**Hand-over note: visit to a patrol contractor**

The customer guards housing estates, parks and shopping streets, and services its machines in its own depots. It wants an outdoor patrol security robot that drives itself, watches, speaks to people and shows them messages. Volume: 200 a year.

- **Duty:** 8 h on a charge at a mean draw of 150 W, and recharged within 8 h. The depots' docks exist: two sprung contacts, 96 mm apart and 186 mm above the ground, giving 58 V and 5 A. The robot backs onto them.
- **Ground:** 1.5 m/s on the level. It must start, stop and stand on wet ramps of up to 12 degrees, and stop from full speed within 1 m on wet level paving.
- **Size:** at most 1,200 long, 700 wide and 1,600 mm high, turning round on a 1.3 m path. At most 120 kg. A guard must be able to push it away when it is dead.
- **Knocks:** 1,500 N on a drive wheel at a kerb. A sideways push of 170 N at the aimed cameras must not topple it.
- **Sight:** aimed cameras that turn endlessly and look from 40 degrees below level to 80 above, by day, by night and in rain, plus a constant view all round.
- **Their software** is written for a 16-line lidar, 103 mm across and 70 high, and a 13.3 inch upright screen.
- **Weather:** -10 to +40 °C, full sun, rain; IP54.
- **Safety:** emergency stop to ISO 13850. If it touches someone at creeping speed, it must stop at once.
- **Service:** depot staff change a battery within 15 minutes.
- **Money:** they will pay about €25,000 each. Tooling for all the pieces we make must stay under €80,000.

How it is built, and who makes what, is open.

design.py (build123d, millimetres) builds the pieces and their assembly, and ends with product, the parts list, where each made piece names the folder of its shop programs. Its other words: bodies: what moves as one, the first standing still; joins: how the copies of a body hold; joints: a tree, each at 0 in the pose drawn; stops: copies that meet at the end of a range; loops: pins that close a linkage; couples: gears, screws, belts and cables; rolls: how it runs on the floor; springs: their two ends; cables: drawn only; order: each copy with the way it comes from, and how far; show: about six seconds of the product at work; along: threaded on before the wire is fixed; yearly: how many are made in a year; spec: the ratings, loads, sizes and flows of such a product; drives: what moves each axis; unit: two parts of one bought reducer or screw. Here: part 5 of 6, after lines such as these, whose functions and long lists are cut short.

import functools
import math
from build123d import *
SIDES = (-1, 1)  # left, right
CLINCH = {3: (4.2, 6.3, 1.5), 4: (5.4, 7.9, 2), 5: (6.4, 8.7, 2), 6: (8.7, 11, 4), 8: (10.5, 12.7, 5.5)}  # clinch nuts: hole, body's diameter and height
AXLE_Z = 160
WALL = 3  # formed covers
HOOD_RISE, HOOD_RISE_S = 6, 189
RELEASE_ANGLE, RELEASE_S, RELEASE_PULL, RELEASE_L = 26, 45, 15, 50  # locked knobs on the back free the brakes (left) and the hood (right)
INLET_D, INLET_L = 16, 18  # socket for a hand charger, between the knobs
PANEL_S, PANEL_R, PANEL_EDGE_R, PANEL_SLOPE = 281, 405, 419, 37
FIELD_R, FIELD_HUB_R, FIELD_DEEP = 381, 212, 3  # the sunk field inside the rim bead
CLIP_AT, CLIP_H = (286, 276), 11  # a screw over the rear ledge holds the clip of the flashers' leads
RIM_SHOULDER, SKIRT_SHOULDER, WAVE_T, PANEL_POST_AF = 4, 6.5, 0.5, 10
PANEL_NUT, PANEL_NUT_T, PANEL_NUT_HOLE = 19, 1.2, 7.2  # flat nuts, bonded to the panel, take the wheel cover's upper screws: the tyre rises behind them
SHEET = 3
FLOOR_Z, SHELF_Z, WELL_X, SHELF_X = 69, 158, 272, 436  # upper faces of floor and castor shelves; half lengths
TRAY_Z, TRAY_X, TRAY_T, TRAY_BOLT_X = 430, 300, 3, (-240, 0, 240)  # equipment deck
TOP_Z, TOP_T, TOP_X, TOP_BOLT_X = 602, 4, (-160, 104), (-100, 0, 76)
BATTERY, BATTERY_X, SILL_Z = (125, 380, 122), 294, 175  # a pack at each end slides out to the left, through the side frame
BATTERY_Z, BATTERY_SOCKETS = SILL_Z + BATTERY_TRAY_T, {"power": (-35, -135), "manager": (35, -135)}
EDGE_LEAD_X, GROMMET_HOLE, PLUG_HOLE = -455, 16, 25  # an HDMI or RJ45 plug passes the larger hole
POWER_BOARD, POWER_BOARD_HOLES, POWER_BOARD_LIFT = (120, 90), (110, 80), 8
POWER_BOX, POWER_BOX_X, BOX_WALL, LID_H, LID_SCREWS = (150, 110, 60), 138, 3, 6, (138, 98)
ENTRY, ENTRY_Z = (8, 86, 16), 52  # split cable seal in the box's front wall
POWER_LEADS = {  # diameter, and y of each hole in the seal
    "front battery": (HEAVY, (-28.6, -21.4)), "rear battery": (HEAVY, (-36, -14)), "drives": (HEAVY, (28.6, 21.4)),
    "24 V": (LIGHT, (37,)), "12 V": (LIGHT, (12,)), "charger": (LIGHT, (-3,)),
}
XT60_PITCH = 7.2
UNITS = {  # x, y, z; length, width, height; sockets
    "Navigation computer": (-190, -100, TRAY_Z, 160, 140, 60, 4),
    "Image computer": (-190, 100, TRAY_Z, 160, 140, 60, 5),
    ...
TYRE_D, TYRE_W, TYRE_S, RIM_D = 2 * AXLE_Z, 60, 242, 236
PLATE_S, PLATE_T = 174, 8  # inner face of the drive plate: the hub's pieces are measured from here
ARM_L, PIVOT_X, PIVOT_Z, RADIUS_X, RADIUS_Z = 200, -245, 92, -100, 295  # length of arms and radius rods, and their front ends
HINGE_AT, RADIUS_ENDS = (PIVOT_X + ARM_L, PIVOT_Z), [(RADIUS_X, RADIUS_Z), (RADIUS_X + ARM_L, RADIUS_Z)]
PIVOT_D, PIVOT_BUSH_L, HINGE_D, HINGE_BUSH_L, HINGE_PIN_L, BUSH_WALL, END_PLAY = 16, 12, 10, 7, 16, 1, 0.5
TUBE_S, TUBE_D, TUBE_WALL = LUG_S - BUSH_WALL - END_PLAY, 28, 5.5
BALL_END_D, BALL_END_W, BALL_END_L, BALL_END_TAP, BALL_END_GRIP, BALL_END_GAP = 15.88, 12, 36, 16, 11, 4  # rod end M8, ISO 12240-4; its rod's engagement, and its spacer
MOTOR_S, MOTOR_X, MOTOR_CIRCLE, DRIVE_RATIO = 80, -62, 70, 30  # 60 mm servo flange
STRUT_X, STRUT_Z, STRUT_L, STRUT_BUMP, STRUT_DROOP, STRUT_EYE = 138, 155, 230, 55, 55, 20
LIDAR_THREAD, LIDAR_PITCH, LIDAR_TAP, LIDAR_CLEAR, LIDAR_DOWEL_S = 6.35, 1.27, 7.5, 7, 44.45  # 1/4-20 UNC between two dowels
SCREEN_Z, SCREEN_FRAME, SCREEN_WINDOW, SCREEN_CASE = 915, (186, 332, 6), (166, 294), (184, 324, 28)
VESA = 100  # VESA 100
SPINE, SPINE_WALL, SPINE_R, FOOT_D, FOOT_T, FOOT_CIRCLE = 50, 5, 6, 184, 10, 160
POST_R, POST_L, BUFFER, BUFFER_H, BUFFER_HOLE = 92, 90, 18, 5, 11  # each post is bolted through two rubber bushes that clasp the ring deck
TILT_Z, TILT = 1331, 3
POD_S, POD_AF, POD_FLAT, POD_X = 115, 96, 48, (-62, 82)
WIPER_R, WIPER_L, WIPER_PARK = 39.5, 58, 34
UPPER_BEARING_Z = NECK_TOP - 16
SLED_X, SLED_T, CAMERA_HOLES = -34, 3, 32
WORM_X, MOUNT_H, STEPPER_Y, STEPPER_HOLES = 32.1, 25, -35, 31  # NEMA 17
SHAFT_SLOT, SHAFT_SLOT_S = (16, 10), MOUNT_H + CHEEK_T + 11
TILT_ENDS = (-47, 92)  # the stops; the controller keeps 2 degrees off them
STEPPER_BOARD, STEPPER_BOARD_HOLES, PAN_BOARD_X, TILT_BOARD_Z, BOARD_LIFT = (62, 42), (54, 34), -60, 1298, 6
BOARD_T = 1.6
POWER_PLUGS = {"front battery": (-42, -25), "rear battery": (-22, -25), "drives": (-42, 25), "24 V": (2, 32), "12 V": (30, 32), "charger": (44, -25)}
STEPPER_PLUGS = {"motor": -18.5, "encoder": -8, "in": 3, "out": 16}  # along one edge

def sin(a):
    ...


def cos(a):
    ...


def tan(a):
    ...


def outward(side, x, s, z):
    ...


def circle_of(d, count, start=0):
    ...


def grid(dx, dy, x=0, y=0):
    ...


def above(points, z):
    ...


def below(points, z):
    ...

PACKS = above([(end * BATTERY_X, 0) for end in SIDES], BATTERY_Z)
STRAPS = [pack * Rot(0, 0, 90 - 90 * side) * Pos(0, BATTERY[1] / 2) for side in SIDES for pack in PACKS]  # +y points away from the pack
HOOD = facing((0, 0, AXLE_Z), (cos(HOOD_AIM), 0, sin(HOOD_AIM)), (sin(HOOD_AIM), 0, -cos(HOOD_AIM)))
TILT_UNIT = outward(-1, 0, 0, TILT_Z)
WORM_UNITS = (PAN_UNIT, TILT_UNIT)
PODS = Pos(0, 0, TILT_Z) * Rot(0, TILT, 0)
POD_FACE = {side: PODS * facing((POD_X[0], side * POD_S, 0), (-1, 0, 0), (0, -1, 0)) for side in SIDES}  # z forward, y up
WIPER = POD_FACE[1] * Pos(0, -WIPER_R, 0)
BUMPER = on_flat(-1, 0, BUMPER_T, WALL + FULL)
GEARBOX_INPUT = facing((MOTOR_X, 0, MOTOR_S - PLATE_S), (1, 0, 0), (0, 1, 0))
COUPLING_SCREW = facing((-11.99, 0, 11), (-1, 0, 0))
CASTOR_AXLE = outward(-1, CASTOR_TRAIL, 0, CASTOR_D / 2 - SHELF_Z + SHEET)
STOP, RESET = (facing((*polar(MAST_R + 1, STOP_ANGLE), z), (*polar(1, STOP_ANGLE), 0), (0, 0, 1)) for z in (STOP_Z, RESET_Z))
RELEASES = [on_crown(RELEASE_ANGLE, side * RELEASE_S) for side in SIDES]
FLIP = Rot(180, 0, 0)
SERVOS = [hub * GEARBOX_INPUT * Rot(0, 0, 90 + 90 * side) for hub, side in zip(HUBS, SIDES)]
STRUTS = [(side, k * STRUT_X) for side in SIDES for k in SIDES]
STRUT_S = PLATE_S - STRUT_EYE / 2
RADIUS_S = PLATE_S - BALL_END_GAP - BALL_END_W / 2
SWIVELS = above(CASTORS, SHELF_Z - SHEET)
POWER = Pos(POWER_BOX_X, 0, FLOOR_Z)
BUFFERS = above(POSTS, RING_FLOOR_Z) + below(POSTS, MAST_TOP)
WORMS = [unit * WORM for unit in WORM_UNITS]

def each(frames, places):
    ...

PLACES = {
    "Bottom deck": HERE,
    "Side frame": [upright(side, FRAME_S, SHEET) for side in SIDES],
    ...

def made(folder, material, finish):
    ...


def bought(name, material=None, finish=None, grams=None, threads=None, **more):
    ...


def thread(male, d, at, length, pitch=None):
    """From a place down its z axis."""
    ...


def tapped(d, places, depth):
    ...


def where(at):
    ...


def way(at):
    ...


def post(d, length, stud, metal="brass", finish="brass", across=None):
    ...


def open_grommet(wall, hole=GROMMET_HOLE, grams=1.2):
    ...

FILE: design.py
def foam(name, grams):
    return bought(f"self-adhesive closed-cell EPDM foam {name}", "foam", "black rubber", grams)


def panel_nut(d, pitch, across, high):
    return bought(f"thin panel nut M{d}x{pitch}, hexagon {across}, {high} thick, brass", "brass", "brass", round(0.0085 * high * (0.87 * across**2 - 0.79 * d**2), 1), [thread(False, d, Pos(0, 0, high), high, pitch)])


STEEL, SHEET_ALLOY, BAR_ALLOY, TURNING_STEEL = "mild steel S235", "aluminium 5052-H32", "aluminium 6061-T6", "free-cutting steel 11SMnPb30"
WHITE, BLACK, FRAME_PAINT = "#f2f4f7 plastic", "#101216 plastic", "dark grey paint"
CASTOR = "swivel castor with sealed races, plate 100 x 85, rubber wheel 125 x 37, rated 100 kg"
GEARBOX = "right-angle planetary gearbox 60 frame, 30:1, 14 keyed shaft, 40 N m rated, 80 N m peak"
SERVO = "brushless servo motor 60 frame, 48 V 400 W, 1.27 N m at 3000 rpm, with 24 V 1.3 N m spring brake with hand release and 2500-line encoder, IP65"
WHEEL = "solid rubber drive wheel 320 x 60 on an aluminium rim, 6 holes on 70, 150 kg"
STRUT = "coil-over damper strut 230 between eyes, stroke 110, 0.6 N s/mm, spring 34 x 3 wire, free length 300, 1 N/mm"
ROD_END = "female rod end M8, right-hand, bore 8, 10 kN"
RELEASE = "pull knob 22 mm with key lock, splitter for Bowden cables and a switch, locks in only and springs back when let go, IP65"
POWER_CASE = "flanged enclosure 150 x 110 x 66, polycarbonate V0, with gasket and brass inserts, IP65"
STOP_BUTTON = "emergency stop button 22 mm, 40 mm head, twist release, 2 NC, IP65"
LIDAR = "16-line lidar 103 x 70, 12 V 8 W, Ethernet, IP67"
ISOLATOR = "centre-bonded rubber bush 18 x 4 on a flanged steel sleeve for M5, 60 Shore"
STEPPER = "stepper motor NEMA 17, 34 long, 24 V 1 A, 0.26 N m, D shaft 5 x 24"
SLIP_RING = "capsule slip ring 22 mm with flange, 12 ways 2 A, Ethernet"
POD_CAMERA = "HD zoom camera module 38 x 38, three boards on brass pillars, day and night, power over Ethernet 4 W"
WIPER_MOTOR = "planetary gear motor 10 x 32, 24 V 0.5 W, 256:1, with 3.3 V Hall sensor, D shaft 3"
STRUT_PIN = bought("shoulder screw 10 x 20, M8, ISO 7379, 12.9", "steel", "blackened steel", 26, [thread(True, 8, Pos(), 13)])
UNIT_NAMES = {
    "Navigation computer": ("fanless navigation computer with inertial unit, 24 V 25 W", 1300),
    "Image computer": ("fanless image computer with HDMI and audio, 24 V 30 W", 1300),
    "Network switch": ("gigabit Ethernet switch, 11 ports with power over Ethernet, 12 V 5 W", 300),
    "Router": ("5G router with satellite receiver, 12 V 6 W", 300),
    "Sonar controller": ("ultrasonic ranging controller, 8 channels, 12 V 2 W", 130),
    "Lamp driver": ("LED lamp driver, 8 channels, 12 V 15 W", 130),
    "Converter 24 V": ("isolated DC converter 48 V to 24 V, 240 W", 550),
    "Converter 12 V": ("isolated DC converter 48 V to 12 V, 120 W", 450),
    "Motion controller": ("motion controller with CAN, RS485, Ethernet and a fused 2 A output, 24 V 3 W", 150),
    "Amplifier": ("audio amplifier 2 x 15 W, 24 V", 180),
    "Left servo driver": ("servo driver 48 V, 12 A rated, 30 A peak, CAN, brake output, brake chopper, two-channel safe torque off", 420),
    "Right servo driver": ("servo driver 48 V, 12 A rated, 30 A peak, CAN, brake output, brake chopper, two-channel safe torque off", 420),
    "Left brake resistor": ("brake resistor 10 ohm 100 W", 160),
    "Right brake resistor": ("brake resistor 10 ohm 100 W", 160),
    "Contactor": ("DC contactor 80 V 100 A with mirror contact, 24 V coil", 350),
    "Second contactor": ("DC contactor 80 V 100 A with mirror contact, 24 V coil", 350),
    "Precharge resistor": ("wirewound resistor 22 ohm 50 W", 80),
    "Charge relay": ("two-pole DC relay 80 V 10 A with signal contact, 60 V coil that pulls in at 42 V", 120),
    "Safety relay": ("configurable two-channel safety relay for stop button, safety edge and reset, with contactor feedback, timed outputs, and speed and direction monitor, 24 V", 260),
}
# Fasteners that rain reaches are stainless A2-70, blackened on the side panels and wheel covers; the bolts in the wheels' spray keep their class under zinc flake.
WEATHERPROOF = {name: grade for grade, names in {
    ("stainless steel", "stainless steel"): ["Shell screw", "Rear cover screw", "Charge block bolt", "Charge screw", "Head cover screw", "Tie screw", "Pod hub screw", "Sled screw", "Pod cap screw"],
    ("stainless steel", "blackened steel"): ["Cover screw", "Clip screw", "Panel washer"],
    ("zinc flake steel", "zinc steel"): ["Wheel bolt", "Carrier bolt", "Pivot bolt", "Castor bolt"],
}.items() for name in names}

# Screws and plain nuts go in with medium thread locker, except in or against plastics, which it would crack.
# Worms and worm wheels are packed with adhesive gear grease. The head is balanced, so they run at about 0.4 N m; the wheels are hobbed without a throat
PIECES = {
    "Bottom deck": made("bottom_deck", STEEL, FRAME_PAINT),
    "Side frame": made("side_frame", STEEL, FRAME_PAINT),
    "Pivot lug": made("pivot_lug", STEEL, FRAME_PAINT),
    "Strut boss": made("strut_boss", STEEL, FRAME_PAINT),
    "Battery tray": made("battery_tray", STEEL, FRAME_PAINT),
    "Cross tube": made("cross_tube", STEEL, FRAME_PAINT),
    "Wheel liner": made("wheel_liner", STEEL, FRAME_PAINT),
    "Equipment deck": made("equipment_deck", SHEET_ALLOY, "aluminium"),
    "Top deck": made("top_deck", SHEET_ALLOY, "aluminium"),
    "Lidar bracket": made("lidar_bracket", SHEET_ALLOY, "aluminium"),
    "Lidar spacer": made("lidar_spacer", SHEET_ALLOY, "aluminium"),
    "Battery strap": made("battery_strap", STEEL, FRAME_PAINT),
    "Drive plate": made("drive_plate", STEEL, FRAME_PAINT),
    "Inner link": made("inner_link", STEEL, FRAME_PAINT),
    "Pivot tube": made("pivot_tube", STEEL, FRAME_PAINT),
    "Bumper rail": made("bumper_rail", STEEL, "black paint"),
    "Hub carrier": made("hub_carrier", BAR_ALLOY, "aluminium"),
    "Bearing spacer": made("bearing_spacer", TURNING_STEEL, "steel"),
    "Axle": made("axle", "steel C45", "zinc steel"),
    "Spine foot": made("spine_foot", BAR_ALLOY, "aluminium"),
    "Spine": made("spine", BAR_ALLOY, "aluminium"),
    "Spine head": made("spine_head", BAR_ALLOY, "aluminium"),
    "Screen bracket": made("screen_bracket", SHEET_ALLOY, "aluminium"),
    "Camera carrier": made("camera_carrier", SHEET_ALLOY, "aluminium"),
    "Shell": made("shell", "ASA", WHITE),
    "Hood": made("hood", "ASA", WHITE),
    "Fascia": made("fascia", "ASA", BLACK),
    "Left side panel": made("left_side_panel", "ASA", BLACK),
    "Right side panel": made("right_side_panel", "ASA", BLACK),
    "Left wheel cover": made("left_wheel_cover", "ASA", "#58585a plastic"),
    "Right wheel cover": made("right_wheel_cover", "ASA", "#58585a plastic"),
    "Mast front cover": made("mast_front_cover", "ASA", WHITE),
    "Mast rear cover": made("mast_rear_cover", "ASA", WHITE),
    "Seam strip": made("seam_strip", "ASA", WHITE),
    "Cover bar": made("cover_bar", SHEET_ALLOY, "aluminium"),
    "Vent louvre": made("vent_louvre", "PA12", "white paint"),
    "Mast seal": made("mast_seal", "foam", "white rubber"),
    "Notch liner": made("notch_liner", "PETG", BLACK),
    "Charge block": made("charge_block", "acetal (POM)", BLACK),
    "Charge strip": made("charge_strip", "brass C260", "nickel"),
    "Microphone housing": made("microphone_housing", "PA12", "white paint"),
    "Left headlamp housing": made("left_headlamp_housing", "PA12", BLACK),
    "Right headlamp housing": made("right_headlamp_housing", "PA12", BLACK),
    "Left headlamp lens": made("left_headlamp_lens", "PC", "#d9dcd6 plastic"),
    "Right headlamp lens": made("right_headlamp_lens", "PC", "#d9dcd6 plastic"),
    "Tail lens": made("tail_lens", "PC", "#b3202c plastic"),
    "Red flasher lens": made("flasher_lens", "PC", "#c02a22 plastic"),
    "Blue flasher lens": made("flasher_lens", "PC", "#1e2f9e plastic"),
    "Speaker ring": made("speaker_ring", "ASA", BLACK),
    "Ring deck": made("ring_deck", BAR_ALLOY, "white paint"),
    "Camera ring": made("camera_ring", "acrylic", "#0b0a10 plastic"),
    "Ring seal": made("ring_seal", "foam", "black rubber"),
    "Cap": made("cap", BAR_ALLOY, "white paint"),
    "Neck": made("neck", BAR_ALLOY, "white paint"),
    "Pan spindle": made("pan_spindle", "stainless steel 303", "stainless steel"),
    "Pan table": made("pan_table", BAR_ALLOY, "aluminium"),
    "Tilt cheek": made("tilt_cheek", BAR_ALLOY, "aluminium"),
    "Tilt shaft": made("tilt_shaft", "stainless steel 303", "stainless steel"),
    "Worm wheel": made("worm_wheel", "phosphor bronze", "bronze"),
    "Worm": made("worm", "steel C45", "steel"),
    "Worm bracket": made("worm_bracket", BAR_ALLOY, "aluminium"),
    "Bearing retainer": made("bearing_retainer", BAR_ALLOY, "aluminium"),
    "Seal carrier": made("seal_carrier", "acetal (POM)", BLACK),
    "Slip ring plate": made("slip_ring_plate", STEEL, "zinc steel"),
    "Head front cover": made("head_front_cover", "PA12", "white paint"),
    "Head rear cover": made("head_rear_cover", "PA12", "white paint"),
    "Pod tube": made("pod_tube", "aluminium 6063-T6", "white paint"),
    "Pod hub": made("pod_hub", BAR_ALLOY, "aluminium"),
    "Camera sled": made("camera_sled", STEEL, "zinc steel"),
    "Pod bezel": made("pod_bezel", "PA12", "white paint"),
    "Wiper bezel": made("wiper_bezel", "PA12", "white paint"),
    "Pod cap": made("pod_cap", "PA12", "white paint"),
    "Pod gasket": made("pod_gasket", "foam", "black rubber"),
    "Window gasket": made("window_gasket", "rubber EPDM", "black rubber"),
    "Wiper hub": made("wiper_hub", "stainless steel 304", "stainless steel"),
    "Wiper arm": made("wiper_arm", "stainless spring steel 301", "stainless steel"),
    "Power board": made("power_board", "FR4", "green plastic"),
    "Stepper board": made("stepper_board", "FR4", "green plastic"),
    "Screen bezel": made("screen_bezel", "ASA", BLACK),
    "Pivot pin": made("pivot_pin", "stainless steel 304", "stainless steel"),
    "Tilt stop": made("tilt_stop", STEEL, "zinc steel"),
    "Wiper spine": made("wiper_spine", "stainless steel 304", "stainless steel"),
    "Castor plate": bought(CASTOR, "steel", "zinc steel", 304),
    "Castor fork": bought(CASTOR, "steel", "zinc steel", 430),
    "Castor wheel": bought(CASTOR, "rubber", "black rubber", 376),
    "Castor nut": bought("self-clinching nut, thread M8, for a hole of 10.5", "steel", "zinc steel", 3.5, tapped(8, [Pos(0, 0, CLINCH[8][2])], CLINCH[8][2] + 0.9)),
    "Pivot bush": bought("flanged plain bush 16 x 18 x 12, flange 24, plastic", "plastic", "grey plastic", 1.2),
    "Hinge bush": bought("flanged plain bush 10 x 12 x 7, flange 18, plastic", "plastic", "grey plastic", 0.6),
    "Hinge pin": bought("shoulder screw 10 x 16, M8, ISO 7379, stainless A2-70", "stainless steel", "stainless steel", 24, [thread(True, 8, Pos(), 13)]),
    "Rod end": bought(ROD_END, "zinc steel", "zinc steel", 32.7, tapped(8, below([(0, 0)], -BALL_END_L), BALL_END_TAP)),
    "Rod end ball": bought(ROD_END, "bearing steel", "chrome", 10.3),
    "Rod end spacer": bought("steel spacer sleeve 8.4 x 12 x 4", "steel", "zinc steel", 1.8),
    "Hub bearing inner ring": bought("BEARING 6205"),
    "Hub bearing outer ring": bought("BEARING 6205"),
    "Hub circlip": bought("internal circlip DIN 472, 52 x 2", "spring steel", "blackened steel", 8),
    "Axle circlip": bought("external circlip DIN 471, 25 x 1.2", "spring steel", "blackened steel", 2),
    "Hub seal": bought("rotary shaft seal 35 x 52 x 7, type A, nbr", "rubber NBR", "black rubber", 14),
    "Axle cap": bought("rubber-covered end cap 19 x 6, nbr", "rubber NBR", "black rubber", 2),
    "Gearbox case": bought(GEARBOX, "aluminium", "aluminium", 1250, tapped(5, each([GEARBOX_INPUT * FLIP], above(circle_of(MOTOR_CIRCLE, 4, 45), 0)), 12)),
    "Gearbox output": bought(GEARBOX, "steel", "steel", 600),
    "Gearbox input": bought(GEARBOX, "steel", "steel", 140, tapped(5, [COUPLING_SCREW * Pos(0, 0, 0.8)], 5.8)),
    "Servo stator": bought(SERVO, "aluminium", "black paint", 900),
    "Servo rotor": bought(SERVO, "steel", "steel", 420),
    "Servo brake": bought(SERVO, "steel", "black paint", 430),
    "Servo encoder": bought(SERVO, "plastic", "black plastic", 110),
    "Wheel rim": bought(WHEEL, "aluminium", "aluminium", 930),
    "Tyre": bought(WHEEL, "rubber", "black rubber", 2300),
    "Strut body": bought(STRUT, "steel", "black paint", 210),
    "Strut rod": bought(STRUT, "steel", "chrome", 150),
    "Strut spring": bought(STRUT, "spring steel", "red paint", 160),
    "Upper strut pin": STRUT_PIN,
    "Lower strut pin": STRUT_PIN,
    "Battery": bought("lithium iron phosphate battery 51.2 V 15 Ah for parallel use, 30 A, with manager, protection, thermistors, 40 A fuse and remote main switch, woken by charging voltage, which below 5 degrees first feeds a built-in 60 W heater, in an IP65 case", "plastic", "#27508f plastic", 7000),
    **{name: bought(f"{text}, in an IP54 case", "aluminium", "black paint", grams) for name, (text, grams) in UNIT_NAMES.items()},
    "Power box": bought(POWER_CASE, "plastic", "grey plastic", 170, tapped(3, above(grid(*POWER_BOARD_HOLES), POWER_BOARD_LIFT), 6) + tapped(4, above(grid(*LID_SCREWS), POWER_BOX[2]), 10)),
    "Power box lid": bought(POWER_CASE, "plastic", "grey plastic", 65),
    "Cable entry": bought("split cable entry seal 86 x 16 for nine cables", "rubber EPDM", "black rubber", 11),
    "Stepper board post": post(3, BOARD_LIFT, 6),
    "Shell post": post(5, 45, 8),
    "Panel post": post(5, 85, 8, across=PANEL_POST_AF),
    "Panel screw": bought("low-head shoulder screw 6 x 4, M5, head 12, stainless, blackened", "stainless steel", "blackened steel", 4.7, [thread(True, 5, Pos(), 9.5)]),
    "Cover foot screw": bought("low-head shoulder screw 6 x 6.5, M5, head 9.5, stainless", "stainless steel", "stainless steel", 4.3, [thread(True, 5, Pos(), 9.5)]),
    "Cover nut": bought("bonding nut M5, flange 19 x 1.2, collar 7 x 3, stainless", "stainless steel", "stainless steel", 3, tapped(5, [Pos(0, 0, PANEL_NUT_T)], WALL + PANEL_NUT_T)),
    "Lead clip": bought("cable tie mount 15 x 10 with thread M4, nylon", "plastic", "black plastic", 1.6, tapped(4, [FLIP], 6)),
    "Mast post": post(5, 85, 8),
    "Head post": post(5, POST_L, 6, "steel", "zinc steel"),
    "Grommet": open_grommet(SHEET),
    "Top grommet": open_grommet(TOP_T),
    "Spine grommet": open_grommet(SPINE_WALL, PLUG_HOLE, 2.2),
    "Shaft sleeve": bought("oval rubber cable sleeve 16 x 10, wall 1, cut to length", "rubber", "black rubber", 0.3),
    "Battery pad": foam("pad 36 x 20 x 3", 0.3),
    "Seam seal": foam("seal strip 15 x 3, cut to 354", 2),
    "Carrier bed": bought("closed-cell EPDM foam sleeve 40 x 46, cut to 9", "foam", "black rubber", 0.5),
    "Lidar seal": bought("self-adhesive EPDM seal strip 4 x 1.8, cut to 328", "rubber EPDM", "white rubber", 2.7),
    "Hatch seal": foam("seal strip 10 x 8.5, cut to length", 11),
    "Head top seal": foam("seal strip 2 x 1.5, cut to 186", 0.1),
    "Head side seal": foam("seal strip 2 x 1.5, cut to 52", 0.03),
    "Mast curb": bought("self-adhesive EPDM strip 5 x 6, cut to length", "rubber EPDM", "black rubber", 14),
    "Charge block washer": bought("large washer ISO 7093, 6.4 x 18 x 1.6, stainless", "stainless steel", "stainless steel", 2.8),
    "Hood nut": bought("bonding nut M4, head 18, 6 high, stainless", "stainless steel", "stainless steel", 9, tapped(4, [FLIP], HOOD_RISE - 0.1)),
    "Hood stud": bought("ball stud 8, M4, stainless", "stainless steel", "stainless steel", 4, [thread(True, 4, FLIP, 5)]),
    "Hood latch": bought("push-to-close latch for a ball stud of 8, opened by a Bowden cable", "plastic", "black plastic", 10),
    "Release body": bought(RELEASE, "plastic", "black plastic", 30, [thread(True, 22, Pos(), 13, 1.5)]),
    "Release knob": bought(RELEASE, "plastic", "black plastic", 20),
    "Release nut": panel_nut(22, 1.5, 27, 3),
    "Charge sleeve": bought("brass spacer sleeve 4.3 x 8 x 13", "brass", "brass", 4),
    "Charge washer": bought("large washer ISO 7093, 4.3 x 12 x 1, brass", "brass", "brass", 0.8),
    "Charge socket": bought("panel socket 16 mm, 2 pins, 125 V 7 A, with screw cap, IP67", "brass", "nickel", 14, [thread(True, INLET_D, Pos(), 10, 1)]),
    "Charge socket nut": panel_nut(INLET_D, 1, 19, 2.5),
    "Fan": bought("axial fan 80 x 25, 24 V 3 W, 80 m3/h free, IP55", "plastic", "black plastic", 85),
    "Safety edge": bought("safety bumper edge 400 x 44 x 24, EPDM, 8.2 kohm, made to length", "rubber EPDM", "black rubber", 380),
    "Sonar": bought("ultrasonic sensor 40 kHz, 19 mm flush, 12 V, IP67", "plastic", "black plastic", 12),
    "Stop button": bought(STOP_BUTTON, "plastic", "black plastic", 45, [thread(True, 22, Pos(), 13, 1.5)]),
    "Stop button head": bought(STOP_BUTTON, "plastic", "red plastic", 15),
    "Stop button nut": panel_nut(22, 1.5, 27, 3),
    "Reset button": bought("panel push button 16 mm, momentary, lit blue, IP65", "plastic", "#2a62c8 plastic", 14, [thread(True, 16, Pos(), 14, 1)]),
    "Reset button nut": panel_nut(16, 1, 19, 2.5),
    "Power button": bought("panel push button 16 mm, latching, 3 A, lit green, IP65", "plastic", "#35c060 plastic", 14, [thread(True, 16, Pos(), 14, 1)]),
    "Power button nut": panel_nut(16, 1, 19, 2.5),
    "Aerial": bought("stud aerial 22 x 12 for 5G and satellites, M12, IP67", "plastic", "black plastic", 18, [thread(True, 12, Pos(), 14, 1)]),
    "Aerial nut": panel_nut(12, 1, 14, 2),
    "Microphone": bought("electret microphone 14 x 7 with rain membrane", "aluminium", "#8a8d92 paint", 3),
    "Corner LEDs": bought("flexible LED panel 44 x 16, 12 V 1.5 W", "plastic", "white plastic", 2),
    "Flasher LEDs": bought("LED arc strip 125 x 10, 12 V 2 W", "plastic", "white plastic", 3),
    "Speaker mesh": bought("loudspeaker mesh disc 100, water-shedding", "plastic", "#8e8a96 plastic", 3),
    "Loudspeaker": bought("weatherproof loudspeaker 102 square, 4 ohm, 15 W", "steel", "black paint", 300),
    "Lidar base": bought(LIDAR, "aluminium", "aluminium", 380, [thread(False, LIDAR_THREAD, FLIP, LIDAR_TAP, LIDAR_PITCH)]),
    "Lidar bolt": bought("socket cap screw 1/4-20 UNC x 1/2, stainless", "stainless steel", "stainless steel", 6, [thread(True, LIDAR_THREAD, Pos(), 12.7, LIDAR_PITCH)]),
    "Lidar diamond pin": bought("diamond locating pin, press-fit shank 4 x 3, collar 5 x 2, head 3.97 x 7 with lands of 1, hardened", "steel", "steel", 1.1),
    "Lidar window": bought(LIDAR, "plastic", "#0d1822 plastic", 450),

    "Monitor": bought("open-frame monitor 13.3 inch, 1000 cd, 12 V 15 W, VESA 100", "steel", "#1c1a20 paint", 1400, tapped(4, below(grid(VESA, VESA), -SCREEN_CASE[2]), 8)),
    "Screen glass": bought("toughened cover glass 178 x 324 x 2, tinted", "glass", "#1a181e plastic", 288),
    "Screen seal": bought("double-sided closed-cell acrylic foam tape 6 x 2, cut to length", "foam", "black rubber", 8),
    "Ring camera": bought("HD wide-angle board camera 42 x 42, M12 lens, power over Ethernet 2 W", "plastic", "black plastic", 45),
    "Isolator plate": bought(ISOLATOR, "steel", "zinc steel", 3.8),
    "Isolator rubber": bought(ISOLATOR, "rubber", "black rubber", 1.1),
    "Head bearing inner ring": bought("BEARING 6804"),
    "Head bearing outer ring": bought("BEARING 6804"),
    "Worm bearing inner ring": bought("BEARING 6800"),
    "Worm bearing outer ring": bought("BEARING 6800"),
    "Head circlip": bought("external circlip DIN 471, 20 x 1.2", "spring steel", "blackened steel", 1.3),
    "Wheel circlip": bought("external circlip DIN 471, 20 x 1.2", "spring steel", "blackened steel", 1.3),
    "Tolerance ring": bought("tolerance ring 20 x 22 x 12, slips at 6 N m", "spring steel", "steel", 2),
    "Pan seal": bought("rotary shaft seal 25 x 40 x 7, type A, nbr", "rubber NBR", "black rubber", 9),
    "Tilt seal": bought("rotary shaft seal 20 x 35 x 7, type A, nbr", "rubber NBR", "black rubber", 8),
    "Encoder ring": bought("magnetic encoder ring 20 x 36 x 13 with hub, two tracks", "steel", "dark grey plastic", 38),
    "Encoder reader": bought("absolute magnetic encoder read head, 3.3 V, SSI", "plastic", "black plastic", 10),
    "Stepper case": bought(STEPPER, "steel", "black paint", 175, tapped(3, above(grid(STEPPER_HOLES, STEPPER_HOLES), 0), 4.5)),
    "Stepper rotor": bought(STEPPER, "steel", "steel", 45),
    "Slip ring stator": bought(SLIP_RING, "plastic", "black plastic", 22),
    "Slip ring rotor": bought(SLIP_RING, "plastic", "black plastic", 8),
    "Camera boards": bought(POD_CAMERA, "FR4", "green plastic", 45, tapped(2.5, above(grid(CAMERA_HOLES, CAMERA_HOLES), 0), 6)),
    "Camera lens": bought(POD_CAMERA, "plastic", "black plastic", 90),
    "Pod window": bought("coated window glass 66 x 3", "glass", "#3a4048 plastic", 26),
    "Illuminator window": bought("window glass 66 x 3, uncoated", "glass", "clear", 26),
    "Illuminator": bought("infrared LED ring 60 x 31, 850 nm, 12 V 4 W", "aluminium", "#8f929b paint", 22),
    "Wiper motor": bought(WIPER_MOTOR, "steel", "steel", 13),
    "Wiper shaft": bought(WIPER_MOTOR, "steel", "steel", 1),
    "Wiper blade": bought("wiper rubber 45 long, EPDM", "rubber EPDM", "black rubber", 0.4),
    **{name: bought(size, *WEATHERPROOF.get(name, ())) for size, names in {
        "CLINCH M4": ["Shelf unit nut", "Deck unit nut"],
        "CLINCH M3": ["Ring camera nut"],
        "CLINCH M5": ["Panel post nut", "Shell post nut"],
        "CLINCH M6": ["Clinch nut", "Floor nut", "Strap nut"],
        "STUD M6x25": ["Bumper stud"],
        "ORING 3x1.5": ["Wiper O-ring"],
        "INSERT M3x4": ["Tie insert"],
        "INSERT M4x6": ["Strip insert"],
        "ISO2338 3x12": ["Cheek dowel", "Bracket dowel"],
        "ISO2338 4x10": ["Tilt stop pin"],
        "ISO2338 4x12": ["Lidar dowel"],
        "ISO2338 5x16": ["Tilt stop peg"],
        "ROD M8x150": ["Radius rod"],
        "ISO4035 M8": ["Rod end nut"],
        "DIN137 M6": ["Panel washer"],
        "ISO10511 M4": ["Charge nut"],
        "ISO7040 M6": ["Bumper nut"],
        "ISO7040 M8": ["Foot nut"],
        "ISO4026 M3x4": ["Worm set screw"],
        "ISO4026 M5x5": ["Coupling screw"],
        "ISO4026 M6x10": ["Pod set screw"],
        "ISO4762 M2.5x6": ["Camera screw"],
        "ISO4762 M3x6": ["Slip ring screw"],
        "ISO4762 M3x8": ["Slip plate screw"],
        "ISO4762 M3x10": ["Tie screw"],
        "ISO4762 M3x12": ["Reader screw", "Pod cap screw"],
        "ISO4762 M3x14": ["Stepper screw"],
        "ISO4762 M3x20": ["Ring camera screw"],
        "ISO4762 M4x8": ["Monitor screw", "Front cover screw"],
        "ISO4762 M4x12": ["Bracket screw", "Lid screw"],
        "ISO4762 M4x16": ["Neck screw", "Cheek screw"],
        "ISO4762 M5x8": ["Screen bracket screw"],
        "ISO4762 M5x10": ["Liner screw", "Bar screw"],
        "ISO4762 M5x16": ["Servo screw"],
        "ISO4762 M5x25": ["Isolator bolt"],
        "ISO4762 M6x12": ["Deck bolt", "Strap bolt"],
        "ISO4762 M6x16": ["Gearbox bolt", "Ring deck bolt"],
        "ISO4762 M6x20": ["Carrier bolt"],
        "ISO4762 M8x16": ["Wheel bolt", "Castor bolt"],
        "ISO4762 M8x25": ["Foot bolt", "Rod end bolt"],
        "ISO4762 M8x30": ["Pivot bolt"],
        "ISO7380 M3x5": ["Stepper board screw"],
        "ISO7380 M3x6": ["Power board screw"],
        "ISO7380 M4x8": ["Shelf unit screw", "Deck unit screw", "Clip screw"],
        "ISO7380 M5x8": ["Cover screw"],
        "ISO7380 M5x12": ["Shell screw", "Rear cover screw"],
        "ISO7380 M6x25": ["Charge block bolt"],
        "ISO10642 M3x6": ["Sled screw"],
        "ISO10642 M3x10": ["Head cover screw", "Pod hub screw"],
        "ISO10642 M4x12": ["Spindle screw"],
        "ISO10642 M4x25": ["Charge screw"],
        "TAPPING 3.5x9.5": ["Speaker screw", "Fan screw"],
    }.items() for name in names},
}


def copies(*names):
    return [f"{name}-{k + 1}" for name in names for k in range(len(PLACES[name]))]


def part_of(name, k, parts=2):
    """The numbers of the copies that belong to the k-th side, drive or corner."""
    count = len(PLACES[name]) // parts
    return range(k * count + 1, (k + 1) * count + 1)


def some(k, *names, parts=2):
    return [f"{name}-{n}" for name in names for n in part_of(name, k, parts)]


def joined(first, second, how):
    """Each copy of the first to its own copy of the second."""
    a, b = (copies(name) if isinstance(name, str) else name for name in (first, second))
    return [[copy, b[k * len(b) // len(a)], how] for k, copy in enumerate(a)]


def put(names, direction, travel):
    return [{"put": list(names), "from": list(direction), "travel": travel}]


def put_by(names, *path):
    return [{"put": list(names), "path": [list(move) for move in path]}]


def start(copy):
    return [{"put": [copy]}]


def place_of(copy):
    name, number = copy.rsplit("-", 1)
    return PLACES[name][int(number) - 1]


def fit(names, travel=40):
    """Copies that come in from the +z side of their own axes (from the -z side if travel is negative); those that point alike share a step."""
    ways = {}
    for copy in names:
        ways.setdefault(tuple(way(place_of(copy) * (FLIP if travel < 0 else Location()))), []).append(copy)
    return [step for direction, alike in ways.items() for step in put(alike, direction, abs(travel))]


def group(name, *steps):
    return [{"group": name, "steps": [step for several in steps for step in several]}]


def bearing(kind, n, travel):
    rings = [f"{kind} bearing {ring} ring-{n}" for ring in ("inner", "outer")]
    return put(rings, way(place_of(rings[0]) * (FLIP if travel < 0 else Location())), abs(travel))


def hinge(name, on, moves, at, **more):
    return {"name": name, "type": "hinge", "on": on, "moves": moves, "at": where(at), "axis": way(at), **more}


def arm_angle(length):
    """How far the swing frame has turned up when the struts have this length."""
    upper, lower = Vector(ARM_L, STRUT_L), Vector(ARM_L, 0)
    between = math.acos((upper.length**2 + lower.length**2 - length**2) / (2 * upper.length * lower.length))
    return round(upper.get_angle(lower) - math.degrees(between), 2)


HANDS = ("left", "right")
AXES = ("pan", "tilt")
RELEASE_NAMES = ("brake release", "hood release")
CORNERS = ("front left", "front right", "rear left", "rear right")
STRUT_NAMES = [f"{hand} {end} strut" for hand in HANDS for end in ("front", "rear")]
SWING = [arm_angle(STRUT_L + STRUT_DROOP), arm_angle(STRUT_L - STRUT_BUMP)]
TILT_RANGE = [end - TILT for end in TILT_ENDS]
FRONT, BACK, LEFT, RIGHT, TOP, BOTTOM = (-1, 0, 0), (1, 0, 0), (0, -1, 0), (0, 1, 0), (0, 0, 1), (0, 0, -1)
WORM_FIXED = ("Encoder reader", "Reader screw", "Worm bracket", "Bracket screw", "Bracket dowel", "Worm bearing outer ring", "Bearing retainer", "Stepper case", "Stepper screw", "Stepper board post", "Stepper board", "Stepper board screw")
WORM_DRIVEN = ("Worm wheel", "Tolerance ring", "Wheel circlip", "Encoder ring")

BODIES = {
    "frame": ["Bottom deck-1"],
    "swing frame": copies("Pivot tube", "Inner link", "Pivot bush", "Hinge pin"),
    "drive carrier": copies("Cross tube", "Drive plate", "Hinge bush", "Hub carrier", "Carrier bolt", "Hub bearing outer ring", "Hub circlip", "Hub seal", "Gearbox case", "Gearbox bolt",
                            "Servo stator", "Servo brake", "Servo encoder", "Servo screw", "Lower strut pin") + some(1, "Rod end ball", "Rod end spacer", "Rod end bolt"),
    **{f"{hand} radius rod": some(k, "Radius rod", "Rod end", "Rod end nut") for k, hand in enumerate(HANDS)},
    **{f"{hand} wheel": some(k, "Axle", "Axle cap", "Axle circlip", "Hub bearing inner ring", "Bearing spacer", "Gearbox output", "Wheel rim", "Tyre", "Wheel bolt") for k, hand in enumerate(HANDS)},
    **{f"{hand} rotor": some(k, "Servo rotor", "Gearbox input", "Coupling screw") for k, hand in enumerate(HANDS)},
    **{name: some(k, "Strut body", "Strut spring", parts=4) for k, name in enumerate(STRUT_NAMES)},
    **{f"{name} rod": some(k, "Strut rod", parts=4) for k, name in enumerate(STRUT_NAMES)},
    **{f"{corner} fork": some(k, "Castor fork", parts=4) for k, corner in enumerate(CORNERS)},
    **{f"{corner} castor": some(k, "Castor wheel", parts=4) for k, corner in enumerate(CORNERS)},
    "head": copies("Pan spindle", "Pan table", "Spindle screw", "Tilt cheek", "Cheek screw", "Cheek dowel", "Tilt stop peg", "Tilt seal", "Seal carrier", "Carrier bed", "Slip ring rotor", "Head front cover", "Head rear cover", "Head top seal", "Head side seal",
                   "Head cover screw", "Tie insert", "Tie screw")
    + some(0, "Head bearing inner ring", *WORM_DRIVEN) + some(1, "Head bearing outer ring", *WORM_FIXED) + ["Head circlip-1"],
    "pods": copies("Tilt shaft", "Tilt stop", "Tilt stop pin", "Pod tube", "Pod hub", "Pod hub screw", "Pod set screw", "Camera sled", "Sled screw", "Camera boards", "Camera lens", "Camera screw", "Pod bezel", "Wiper bezel", "Window gasket", "Pod window",
                   "Illuminator", "Illuminator window", "Pod gasket", "Pod cap", "Pod cap screw", "Shaft sleeve", "Wiper O-ring", "Wiper motor") + some(1, "Head bearing inner ring", *WORM_DRIVEN) + ["Head circlip-2", "Head circlip-3"],
    **{f"{axis} worm": some(k, "Worm", "Worm set screw", "Worm bearing inner ring", "Stepper rotor") for k, axis in enumerate(AXES)},
    "wiper": copies("Wiper shaft", "Wiper hub", "Wiper arm", "Wiper spine", "Wiper blade"),
    "stop button": copies("Stop button head"),
    **{name: some(k, "Release knob") for k, name in enumerate(RELEASE_NAMES)},
}

# press: the tie and strip inserts are melted in
# glue: retaining compound on shafts and bearing rings, soft silicone on the slip ring's rotor and the sensors, their own backing on foam, strips and LEDs, solvent on the screen's bezel, else acrylic or polyurethane adhesive.
JOINS = [
    *(join for first, second in (
        ("Side frame", "Bottom deck"), ("Pivot lug", "Bottom deck"), ("Pivot lug", "Side frame"), ("Strut boss", "Side frame"), ("Wheel liner", "Side frame"), ("Lidar bracket", "Top deck"),
        ("Inner link", "Pivot tube"), ("Spine", "Spine foot"), ("Spine head", "Spine"),
        ("Drive plate", "Cross tube"), *(("Side frame", [tray]) for tray in copies("Battery tray"))) for join in joined(first, second, "weld")),
    *(join for first, second in (
        (some(0, "Clinch nut"), "Equipment deck"), (some(1, "Clinch nut"), "Top deck"), (copies("Lidar dowel", "Lidar diamond pin"), "Lidar bracket"), ("Pivot bush", "Pivot tube"), ("Hinge bush", "Drive plate"), ("Hub bearing inner ring", "Axle"), ("Hub seal", "Hub carrier"),
        ("Head bearing outer ring", ["Cap-1", "Neck-1", *copies("Tilt cheek")]), ("Pan seal", "Neck"), ("Worm bearing inner ring", "Worm"), ("Tie insert", "Head front cover"),
        ("Castor nut", "Bottom deck"), ("Floor nut", "Bottom deck"), ("Shelf unit nut", "Bottom deck"), ("Panel post nut", "Side frame"), ("Deck unit nut", "Equipment deck"), ("Shell post nut", "Top deck"),
        ("Ring camera nut", "Camera carrier"), ("Strip insert", "Seam strip"), ("Bracket dowel", ["Cap-1", "Tilt cheek-1"]), ("Cheek dowel", 2 * copies("Tilt cheek")), ("Tilt seal", "Seal carrier"),
        ("Tilt stop pin", "Tilt stop"), ("Tilt stop peg", ["Tilt cheek-2"]),
        ("Tolerance ring", "Worm wheel"), ("Tolerance ring", copies("Pan spindle", "Tilt shaft")), ("Strap nut", 2 * copies("Battery tray")), ("Bumper stud", "Bumper rail"), ("Axle cap", "Axle")) for join in joined(first, second, "press")),
    *joined("Gearbox output", "Axle", "press"),  # a keyed transition fit, k6 in H7, that pulls off by hand; the gearbox's own bearings place its shaft
    *(join for first, second in (
        ("Hood nut", "Hood"), ("Hood latch", "Shell"), ("Safety edge", "Bumper rail"), (some(0, "Sonar"), "Fascia"), (some(1, "Sonar"), "Shell"), ("Microphone housing", "Shell"), ("Microphone", "Microphone housing"), ("Corner LEDs", "Shell"),
        ("Left headlamp housing", "Shell"), ("Right headlamp housing", "Shell"), ("Left headlamp lens", "Left headlamp housing"), ("Right headlamp lens", "Right headlamp housing"), ("Tail lens", "Shell"),
        *((name, copies("Left side panel", "Right side panel")) for name in ("Flasher LEDs", "Red flasher lens", "Blue flasher lens", "Speaker ring", "Cover nut")), ("Ring seal", "Cap"),
        ("Screen seal", "Mast front cover"), ("Screen glass", "Screen seal"), ("Screen bezel", "Mast front cover"),
        ("Camera ring", "Ring deck"), ("Encoder ring", copies("Pan spindle", "Tilt shaft")), ("Head bearing inner ring", copies("Pan spindle", "Tilt shaft")), (copies("Pod bezel", "Wiper bezel"), "Pod tube"),
        ("Seam strip", "Mast front cover"), ("Seam seal", "Seam strip"), ("Vent louvre", "Mast rear cover"), ("Mast seal", "Ring deck"), ("Lidar seal", "Shell"), ("Cable entry", "Power box"), ("Worm bearing outer ring", "Worm bracket"),
        ("Illuminator", "Pod bezel"), (copies("Illuminator window", "Pod window"), copies("Pod bezel", "Wiper bezel")), ("Window gasket", copies("Pod bezel", "Wiper bezel")), ("Wiper motor", "Wiper bezel"), ("Wiper blade", "Wiper spine"),
        ("Wiper spine", "Wiper arm"), ("Wiper arm", "Wiper hub"), ("Wiper hub", "Wiper shaft"), ("Slip ring rotor", "Pan spindle"), ("Battery pad", "Battery strap"), ("Hatch seal", "Shell"), ("Mast curb", "Shell"), ("Shaft sleeve", "Tilt shaft"),
        (copies("Head top seal", "Head side seal"), "Head front cover")) for join in joined(first, second, "glue")),
    *joined("Hub circlip", "Hub carrier", "snap"), *joined("Axle circlip", "Axle", "snap"), *joined("Head circlip", ["Pan spindle-1", "Tilt shaft-1", "Tilt shaft-1"], "snap"),
    *joined("Wheel circlip", copies("Pan spindle", "Tilt shaft"), "snap"), *joined("Hood stud", "Hood latch", "snap"),
]

JOINTS = [
    hinge("suspension", "frame", "swing frame", outward(-1, PIVOT_X, TUBE_S - PIVOT_BUSH_L / 2, PIVOT_Z), range=SWING),
    hinge("carrier", "swing frame", "drive carrier", outward(-1, HINGE_AT[0], PLATE_S + PLATE_T / 2, HINGE_AT[1])),
    *(hinge(f"{hand} radius rod", "frame", f"{hand} radius rod", outward(-1, RADIUS_X, -side * RADIUS_S, RADIUS_Z)) for hand, side in zip(HANDS, SIDES)),
    *(joint for k, (hand, side) in enumerate(zip(HANDS, SIDES)) for joint in (
        hinge(f"{hand} drive", "drive carrier", f"{hand} wheel", outward(-1, 0, -side * TYRE_S, AXLE_Z)),
        hinge(f"{hand} rotor", "drive carrier", f"{hand} rotor", SERVOS[k]))),
    *(joint for name, (side, x) in zip(STRUT_NAMES, STRUTS) for joint in (
        hinge(f"{name} eye", "frame", name, outward(-1, x, -side * STRUT_S, STRUT_Z + STRUT_L)),
        {"name": name, "type": "slide", "on": name, "moves": f"{name} rod", "at": [x, side * STRUT_S, STRUT_Z + STRUT_L / 2], "axis": TOP})),
    *(joint for corner, at in zip(CORNERS, SWIVELS) for joint in (
        hinge(f"{corner} swivel", "frame", f"{corner} fork", at * Pos(0, 0, -10)),
        hinge(f"{corner} castor", f"{corner} fork", f"{corner} castor", at * CASTOR_AXLE))),
    hinge("pan", "frame", "head", Pos(0, 0, UPPER_BEARING_Z)),
    hinge("tilt", "head", "pods", TILT_UNIT * FLIP, range=TILT_RANGE),
    hinge("pan worm", "frame", "pan worm", WORMS[0]),
    hinge("tilt worm", "head", "tilt worm", WORMS[1]),
    hinge("wiper", "pods", "wiper", WIPER * Pos(0, 0, 4) * FLIP, range=[0, 180 - 2 * WIPER_PARK]),
    {"name": "stop button", "type": "slide", "on": "frame", "moves": "stop button", "at": where(STOP * Pos(0, 0, 10)), "axis": way(STOP * FLIP), "range": [0, 5], "holds_by": ["Stop button head-1", "Stop button-1"]},
    *({"name": name, "type": "slide", "on": "frame", "moves": name, "at": where(at), "axis": way(at), "range": [0, RELEASE_PULL], "holds_by": some(k, "Release knob", "Release body")}
      for k, (name, at) in enumerate(zip(RELEASE_NAMES, RELEASES))),
]


def suspension():
    """The swing frame drops between its lugs; the carrier comes in from behind, under the struts' bosses."""
    outside = lambda name: [step for k, side in enumerate(SIDES) for step in put(some(k, name), (0, side, 0), 40)]
    return (group("swing frame", start("Pivot tube-1"), outside("Inner link"), fit(copies("Pivot bush")), fit(copies("Pivot pin"), 380))
            + group("drive carrier", start("Cross tube-1"), outside("Drive plate"), *(put_by(some(k, "Hinge bush"), (0, -side * 20, 0), (0, 0, -40)) for k, side in enumerate(SIDES)))
            + put_by(["@swing frame"], (0, 0, 40), (60, 0, 0), (0, 0, 110), (-700, 0, 0)) + fit(copies("Pivot bolt"), 130)
            + put_by(["@drive carrier"], (0, 0, 25), (630, 0, 308)) + fit(copies("Hinge pin"), 130))


def radius_rod(k):
    name = f"{HANDS[k]} radius rod"
    ends = [step for n, end in enumerate(SIDES) for step in put([f"Rod end nut-{2 * k + n + 1}"], (end, 0, 0), 30) + put([f"Rod end-{2 * k + n + 1}", f"Rod end ball-{2 * n + k + 1}"], (end, 0, 0), 30)]
    from_above = lambda names: put_by(names, (0, -SIDES[k] * 45, 0), (0, 0, 400))
    return group(name, start(*some(k, "Radius rod")), ends) + from_above(copies("Rod end spacer")[k::2]) + from_above([f"@{name}"]) + from_above(copies("Rod end bolt")[k::2])


def drive_module(k):
    hand, side, one = HANDS[k], SIDES[k], lambda *names: some(k, *names)
    return (group(f"{hand} hub", start(*one("Hub carrier")), bearing("Hub", 2 * k + 1, 70), fit(one("Bearing spacer"), 60), bearing("Hub", 2 * k + 2, 50), fit(one("Hub circlip")), fit(one("Hub seal")),
                  fit(one("Axle"), 80), fit(one("Axle circlip"), -30), fit(one("Axle cap")))
            + group(f"{hand} drive", [{"put": one("Gearbox case", "Gearbox output", "Gearbox input")}], put(one("Servo stator", "Servo rotor", "Servo brake", "Servo encoder"), FRONT, 60), fit(one("Servo screw", "Coupling screw"), 170))
            + put([f"@{hand} hub"], (0, side, 0), 120) + fit(one("Carrier bolt"), 120) + put_by([f"@{hand} drive"], (0, -side * 40, 0), (-15, 0, 0), (0, 0, 500))
            + [step for bolt in one("Gearbox bolt") for step in put_by([bolt], (0, -side * 20, 0), (math.copysign(36, place_of(bolt).position.X), 0, 0), (0, 0, 500))])


def strut(k):
    side, x = STRUTS[k]
    return (put_by(some(k, "Strut body", "Strut rod", "Strut spring", parts=4), (0, -side * 25, 0), (0, 0, 500))
            + [step for pin in some(k, "Upper strut pin", "Lower strut pin", parts=4) for step in put_by([pin], (0, -side * 35, 0), (math.copysign(30, x), 0, 0), (0, 0, 500))])


def worm_drive(k):
    axis, one, unit = AXES[k], lambda *names: some(k, *names), WORM_UNITS[k]
    return (group(f"{axis} wheel", start(*one("Worm wheel")), fit(one("Tolerance ring"), -30))
            + group(f"{axis} worm", start(*one("Worm")), bearing("Worm", 2 * k + 1, -20), bearing("Worm", 2 * k + 2, 20))
            + group(f"{axis} drive", start(*one("Worm bracket")), put([f"@{axis} worm"], way(WORMS[k] * FLIP), 80), fit(one("Bearing retainer"), -20), put(one("Stepper case", "Stepper rotor"), way(WORMS[k] * FLIP), 40),
                    fit(one("Stepper screw"), 70), fit(one("Worm set screw"))))


def worm_stage(k):
    one = lambda *names: some(k, *names)
    return (fit(one("Encoder reader"), -120) + fit(one("Reader screw"), 120) + fit(one("Encoder ring"), -120) + put([f"@{AXES[k]} wheel"], way(WORM_UNITS[k] * FLIP), 120) + fit(one("Wheel circlip"), 120)
            + put_by([f"@{AXES[k]} drive"], *(where(Rot(WORM_UNITS[k].orientation) * Pos(*move)) for move in ((5, 0, 0), (0, 0, -6), (130, 0, 0)))) + fit(one("Bracket dowel"), 120) + fit(one("Bracket screw"), 120))


def stepper_board(k):
    return fit(some(k, "Stepper board post"), 70) + fit(some(k, "Stepper board"), 70) + fit(some(k, "Stepper board screw"), 70)


def pod_groups(k):
    hand, one, ahead = HANDS[k], lambda *names: some(k, *names), way(POD_FACE[SIDES[k]])
    wiper = fit(copies("Wiper O-ring"), -40) + put(copies("Wiper motor", "Wiper shaft"), way(WIPER * FLIP), 40) + put(["@wiper"], way(WIPER), 40)
    return (group(f"{hand} pod", start(*one("Pod tube")), put_by(one("Pod hub"), [120 * v for v in ahead]), fit(one("Pod hub screw")))
            + group(f"{hand} camera", start(*one("Camera sled")), put_by(one("Camera boards", "Camera lens"), [-130 * v for v in ahead]), fit(one("Camera screw"), 60))
            + group(f"{hand} bezel", start(copies("Pod bezel", "Wiper bezel")[k]), fit(one("Window gasket")), fit([copies("Illuminator window", "Pod window")[k]]), wiper if k else fit(copies("Illuminator"), -40))
            + group(f"{hand} seal", start(*one("Seal carrier")), fit(one("Tilt seal")), fit(one("Carrier bed"))))


def pod(k):
    hand, one, at = HANDS[k], lambda *names: some(k, *names), POD_FACE[SIDES[k]]
    return (put([f"@{hand} pod"], (0, SIDES[k], 0), 80) + fit(one("Pod set screw"), 130) + put([f"@{hand} bezel"], way(at), 100) + put([f"@{hand} camera"], way(at * FLIP), 200) + fit(one("Sled screw"))
            + fit(one("Pod gasket")) + fit(one("Pod cap")) + fit(one("Pod cap screw"), 60))


def side_panel(k):
    hand, one = HANDS[k], lambda *names: some(k, *names)
    out = (0, SIDES[k], 0)
    return (group(f"{hand} panel", start(copies("Left side panel", "Right side panel")[k]), fit(one("Speaker mesh")), fit(one("Speaker ring")), fit(one("Loudspeaker")), fit(one("Speaker screw"), 60),
                  fit(one("Cover nut", "Lead clip")), fit(one("Clip screw")), put(one("Flasher LEDs"), out, 20), put(one("Red flasher lens", "Blue flasher lens"), out, 40))
            + put([f"@{hand} panel"], out, 120) + put([copies("Left wheel cover", "Right wheel cover")[k]], out, 40))


def side_frame(k):
    hand, out, one = HANDS[k], (0, SIDES[k], 0), lambda *names: some(k, *names)
    return group(f"{hand} frame", start(*one("Side frame")), fit(one("Panel post nut")), put(one("Strut boss", "Wheel liner"), out, 50)) + put([f"@{hand} frame"], TOP, 150)


def units_on(z):
    return [step for name, sizes in UNITS.items() if sizes[2] == z for step in put_by(copies(name), (0, 0, 80), (0, -math.copysign(20, sizes[1]), 0), (0, 0, 480))]


def strap(n):
    return (group(f"strap {n}", start(f"Battery strap-{n}"), put_by([f"Battery pad-{n}"], (0, 0, -10), (60, 0, 0)))
            + put_by([f"@strap {n}"], (0, 0, 30), (0, math.copysign(150, STRAPS[n - 1].position.Y), 0)))


def corner_way(end, side):
    return end * cos(35), side * sin(35), 0


ORDER = [step for several in (
    start("Bottom deck-1"), fit(copies("Floor nut", "Shelf unit nut", "Castor nut")), put(copies("Pivot lug"), TOP, 150), side_frame(0), side_frame(1),
    *(group(f"tray {n}", start(f"Battery tray-{n}"), fit([f"Strap nut-{n}", f"Strap nut-{n + 2}"])) + put_by([f"@tray {n}"], (0, 0, 10), (0, -540, 0)) for n in (1, 2)),
    *(put(some(k, "Castor plate", "Castor fork", "Castor wheel", parts=4), BOTTOM, 200) for k in range(4)), fit(copies("Castor bolt"), 200),
    fit(["Grommet-1"], 500), units_on(FLOOR_Z), units_on(SHELF_Z), fit(copies("Power box"), 560), fit(copies("Shelf unit screw"), 560),
    *(fit(copies(name), 560) for name in ("Power board", "Power board screw", "Cable entry")), put(copies("Power box lid"), TOP, 560), fit(copies("Lid screw"), 560),
    suspension(), *map(strut, range(4)), drive_module(0), drive_module(1), radius_rod(0), radius_rod(1),
    *(put(some(k, "Wheel rim", "Tyre"), (0, side, 0), 120) for k, side in enumerate(SIDES)), fit(copies("Wheel bolt"), 70),
    strap(3), strap(4), fit(some(1, "Strap bolt"), 450),
    group("equipment", start("Equipment deck-1"), *(put_by([copy], [8 * v for v in way(place_of(copy))], (0, 0, -40)) for copy in some(0, "Clinch nut")), fit(copies("Deck unit nut")),
          units_on(TRAY_Z), fit(copies("Deck unit screw"), 100)),
    put(["@equipment"], FRONT, 850), fit(some(0, "Deck bolt"), 120),
    group("spine", start("Spine foot-1"), fit(copies("Spine")), fit(copies("Spine head")), fit(copies("Spine grommet"), 100)),
    group("top", start("Top deck-1"), *(put_by([copy], [8 * v for v in way(place_of(copy))], (0, 0, -40)) for copy in some(1, "Clinch nut")), fit(copies("Shell post nut", "Top grommet")),
          fit(copies("Lidar bracket")), fit(copies("Lidar dowel", "Lidar diamond pin")), put(["@spine"], TOP, 80), fit(copies("Foot bolt"), 520), fit(copies("Foot nut"), 60), fit(copies("Shell post"), 520),
          fit(copies("Lidar spacer"), 480), put(copies("Lidar base", "Lidar window"), TOP, 480), fit(copies("Lidar bolt"), 100)),
    put(["@top"], TOP, 80), fit(some(1, "Deck bolt"), 120),
    group("hood", start("Hood-1"), fit(copies("Hood nut"), -150), fit(copies("Hood stud"), -150)),
    group("shell", start("Shell-1"), fit(copies("Aerial")), fit(copies("Aerial nut"), 600), fit(copies("Power button")), fit(copies("Power button nut"), 600),
          *(put(some(k, "Release body", "Release knob"), way(at), 150) for k, at in enumerate(RELEASES)), fit(copies("Release nut"), 200), fit(copies("Charge socket"), 150), fit(copies("Charge socket nut"), 200),
          fit(some(1, "Sonar"), 60), fit(copies("Charge block")), fit(copies("Charge sleeve")), fit(copies("Charge strip")), fit(copies("Charge screw"), 60), fit(copies("Charge washer"), 60),
          fit(copies("Charge nut"), 60), put(copies("Microphone housing"), (-cos(45), 0, sin(45)), 60),
          fit(copies("Microphone"), 320), *(put([copy], corner_way(end, side), 80) for copy, (end, side) in zip(copies("Corner LEDs"), grid(2, 2))),
          *(put([copy], corner_way(-1, side), 120) for names in (("Left headlamp housing", "Right headlamp housing"), ("Left headlamp lens", "Right headlamp lens")) for copy, side in zip(copies(*names), SIDES)),
          *(put([copy], corner_way(1, side), 100) for copy, side in zip(copies("Tail lens"), SIDES)), fit(copies("Mast curb")), put(copies("Hatch seal"), way(HOOD), 100), fit(copies("Hood latch"), -60), fit(copies("Lidar seal"))),
    put(["@shell"], TOP, 1050), fit(copies("Shell screw"), 480), fit(copies("Charge block washer")), fit(copies("Charge block bolt"), 60), fit(["Grommet-2"]), put(copies("Fascia"), way(BUMPER), 100), fit(some(0, "Sonar"), 60),
    group("bumper", start("Bumper rail-1"), fit(copies("Bumper stud"), -40), fit(copies("Safety edge"), 60)),
    put(["@bumper"], way(BUMPER), 60), put_by(copies("Bumper nut"), [-14 * v for v in way(BUMPER)], (0, 0, -150)),
    put_by(copies("Notch liner"), (0, 0, 80), (-600, 0, 0)), fit(copies("Liner screw"), 300),
    put(copies("Screen bracket"), FRONT, 520), fit(copies("Screen bracket screw"), 520), fit(copies("Mast post"), 520), fit(copies("Cover bar"), 520), fit(copies("Bar screw"), 520),
    group("ring cameras", start("Camera carrier-1"), *(put_by([copy], [12 * v for v in way(place_of(copy))], (0, 0, 50)) for copy in copies("Ring camera nut")), fit(copies("Ring camera")), fit(copies("Ring camera screw"), 50)),
    group("ring deck", start("Ring deck-1"), fit(copies("Mast seal"), -40), *(put([f"Isolator plate-{n + 1}", f"Isolator rubber-{n + 1}"], way(at), 40) for n, at in enumerate(BUFFERS))),
    put(["@ring deck"], TOP, 40), put(["@ring cameras"], TOP, 40), fit(copies("Ring deck bolt"), 100), fit(copies("Camera ring"), 100),
    group("wiper", start("Wiper hub-1"), fit(copies("Wiper arm")), fit(copies("Wiper spine"), -40), fit(copies("Wiper blade"), -40)), worm_drive(0), worm_drive(1), pod_groups(0), pod_groups(1),
    group("idle cheek", start("Tilt cheek-2"), bearing("Head", 4, 20), fit(copies("Tilt stop peg"))),
    group("tilt", start("Tilt cheek-1"), bearing("Head", 3, 20), fit(copies("Tilt shaft"), 140), fit(["Head circlip-2"], 70), worm_stage(1),
          fit(copies("Tilt stop"), -90), fit(copies("Tilt stop pin"), 70), put(["@idle cheek"], (0, 1, 0), 80), fit(["Head circlip-3"], 70),
          fit(copies("Cheek dowel")), fit(copies("Pan table"), -30), fit(copies("Cheek screw")), fit(copies("Pan spindle"), -30), fit(copies("Spindle screw"), 120), stepper_board(1), put(copies("Shaft sleeve"), way(PODS * Rot(0, 90, 0)), 70),
          put(["@left seal"], LEFT, 50), put(["@right seal"], RIGHT, 50)),
    group("head", start("Cap-1"), bearing("Head", 1, -20), fit(copies("Neck")), fit(copies("Neck screw")), bearing("Head", 2, 30), fit(copies("Pan seal")), put(["@tilt"], TOP, 110), fit(["Head circlip-1"], 60), worm_stage(0),
          fit(copies("Slip ring plate"), -40), fit(copies("Slip plate screw")), put(copies("Slip ring stator", "Slip ring rotor"), BOTTOM, 40), fit(copies("Slip ring screw"), 50), stepper_board(0), fit(copies("Ring seal"), -100),
          fit(copies("Head post"), 100)),
    group("front cover", start("Head front cover-1"), fit(copies("Tie insert")), put(copies("Head top seal", "Head side seal"), BACK, 40)),
    put(["@head"], TOP, 130), fit(copies("Isolator bolt")), put(["@front cover"], FRONT, 600), put(copies("Head rear cover"), BACK, 600), fit(copies("Head cover screw"), 600), fit(copies("Tie screw"), 600), pod(0), pod(1),
    *(group(f"{hand} strip", start(f"Seam strip-{k + 1}"), fit(some(k, "Strip insert")), put(some(k, "Seam seal"), (0, SIDES[k], 0), 20)) for k, hand in enumerate(HANDS)),
    group("screen", start("Mast front cover-1"), put(["@left strip"], BACK, 40), put(["@right strip"], BACK, 40), *(fit(copies(name), 100) for name in ("Screen seal", "Screen glass", "Screen bezel"))),
    group("mast back", start("Mast rear cover-1"), fit(copies("Vent louvre"), 160), fit(copies("Fan"), 160), fit(copies("Fan screw"), 160),
          put(copies("Stop button", "Stop button head"), way(STOP), 100), fit(copies("Stop button nut"), 60), fit(copies("Reset button"), 80), fit(copies("Reset button nut"))),
    fit(copies("Monitor"), 560), fit(copies("Monitor screw"), 640), put(["@screen"], FRONT, 560), fit(copies("Front cover screw"), 560), put(["@mast back"], BACK, 600), fit(copies("Rear cover screw"), 460),
    put(copies("Battery"), LEFT, 520), strap(1), strap(2), put_by(some(0, "Strap bolt"), (0, 0, 40), (0, -120, 0)),
    fit(copies("Panel post"), 130), side_panel(0), side_panel(1), fit(copies("Panel washer"), 60), fit(copies("Panel screw", "Cover screw", "Cover foot screw"), 60), put(["@hood"], way(HOOD), 300),
) for step in several]


def cable(d, *route, finish="black rubber"):
    """Through corners that are rounded to 3.6 diameters; a body's name holds for the corners after it."""
    body, corners, through = "frame", [], []
    for item in route:
        if isinstance(item, str):
            body = item
        else:
            corners.append((body, item.position if isinstance(item, Location) else Vector(item)))
    legs = [(b[1] - a[1]).normalized() for a, b in zip(corners, corners[1:])]
    for (body, p), before, after in zip(corners, legs[:1] + legs, legs + legs[-1:]):
        cut = 3.6 * d * tan(before.get_angle(after) / 2)
        through += [[body, where(Pos(q)), [round(v, 4) for v in heading]] for q, heading in [(p - before * cut, before), (p + after * cut, after)][:1 + (cut > 0.01)]]
    return {"d": d, "finish": finish, "through": through}


def rise(mouth, z):
    """From a socket straight up to a level."""
    x, y, _ = mouth
    return [mouth, (x, y, z)]


def fall(mouth, z):
    return rise(mouth, z)[::-1]


def hop(d, a, b, z, **more):
    return cable(d, *rise(a, z), *fall(b, z), **more)


def lane(mouth, z, end, y, low):
    """From a socket on the equipment deck over its front (-1) or rear (1) end, and down."""
    return [*rise(mouth, z), (end * LANE_X, y, z), (end * LANE_X, y, low)]


def climb(mouth, z, x, y, top):
    """From a socket on the equipment deck up the spine."""
    return [*rise(mouth, z), (x, y, z), (x, y, top)]


def from_box(name, z, core=0):
    """From a plug on the power board through the box's seal, and up before the cross tube to a level. Core 0 of a pair is its minus."""
    (x, y), (_, holes), front = POWER_PLUGS[name], POWER_LEADS[name], -POWER_BOX[0] / 2
    seal_y = holes[core]
    y += math.copysign(XT60_PITCH / 2, seal_y - y) * (len(holes) - 1)
    jog = [(front + 14, seal_y, ENTRY_Z)] * (abs(seal_y - y) > 0.1)
    return within(POWER, (x, y, POWER_BOARD_LIFT + BOARD_T + 11), (x, y, ENTRY_Z), *jog, (-POWER_BOX_X, seal_y, ENTRY_Z), (-POWER_BOX_X, seal_y, z - FLOOR_Z))


def stud(mouth, side):
    """One of two leads on a terminal."""
    x, y, z = mouth
    return x, y + 3.5 * side, z


def over_clip(side, lift, x, z):
    """In a loop that lets the side panel come off, over its clip and to a hole in it."""
    (u, v), s = CLIP_AT, side * (PANEL_S - FIELD_DEEP - WALL - CLIP_H - 1.6)
    return [(u - 45, s, v + 45), (u - 45, s, v + lift), (u + 35, s, v + lift), (x, s, z), (x, side * PANEL_S, z)]


def pack_socket(k, name):
    return where(PACKS[k] * Pos(*BATTERY_SOCKETS[name], BATTERY[2] + 8))


def from_release(k):
    return within(RELEASES[k], (0, 0, -RELEASE_L), (0, 0, -RELEASE_L - 25))


def down_the_mast(x, y, mouth):
    """Beside the spine, through the shell's hole and over the top deck's rear edge, to a socket."""
    return [(x, y, 630), (TOP_X[1] + 18, y, 630), (TOP_X[1] + 18, y, 545), *fall(mouth, 545)]


def button_lead(at, deep, mouth):
    turn = at * Pos(0, 0, -64)
    return [at * Pos(0, 0, -deep), turn, *down_the_mast(turn.position.X, turn.position.Y, mouth)]


def board_plug(board, name, out):
    """A plug's mouth on a stepper board, and a point before it."""
    return [board * Pos(STEPPER_PLUGS[name], STEPPER_BOARD[1] / 2 + k, BOARD_LIFT + BOARD_T + 2.5) for k in (0, out)]


def within(frame, *points):
    return [frame * Pos(*p) for p in points]


def beside(shift, *route):
    """One of several cores."""
    return [item if isinstance(item, str) else Vector(item.position if isinstance(item, Location) else item) + (shift,) * 3 for item in route]


def pod_lead(k, side, z):
    """From between the cheeks round the outside of the left one, and through the tilt shaft into a pod."""
    y = -SHAFT_SLOT_S + 2 * k
    return [(3 * k, y, WAY_Z), (28 + 2 * k, y, WAY_Z + 22), (28 + 2 * k, y, TILT_Z), "pods", *within(PODS, (0, -SHAFT_SLOT_S - 2 * side, z), (0, side * (POD_S - 23), z))]
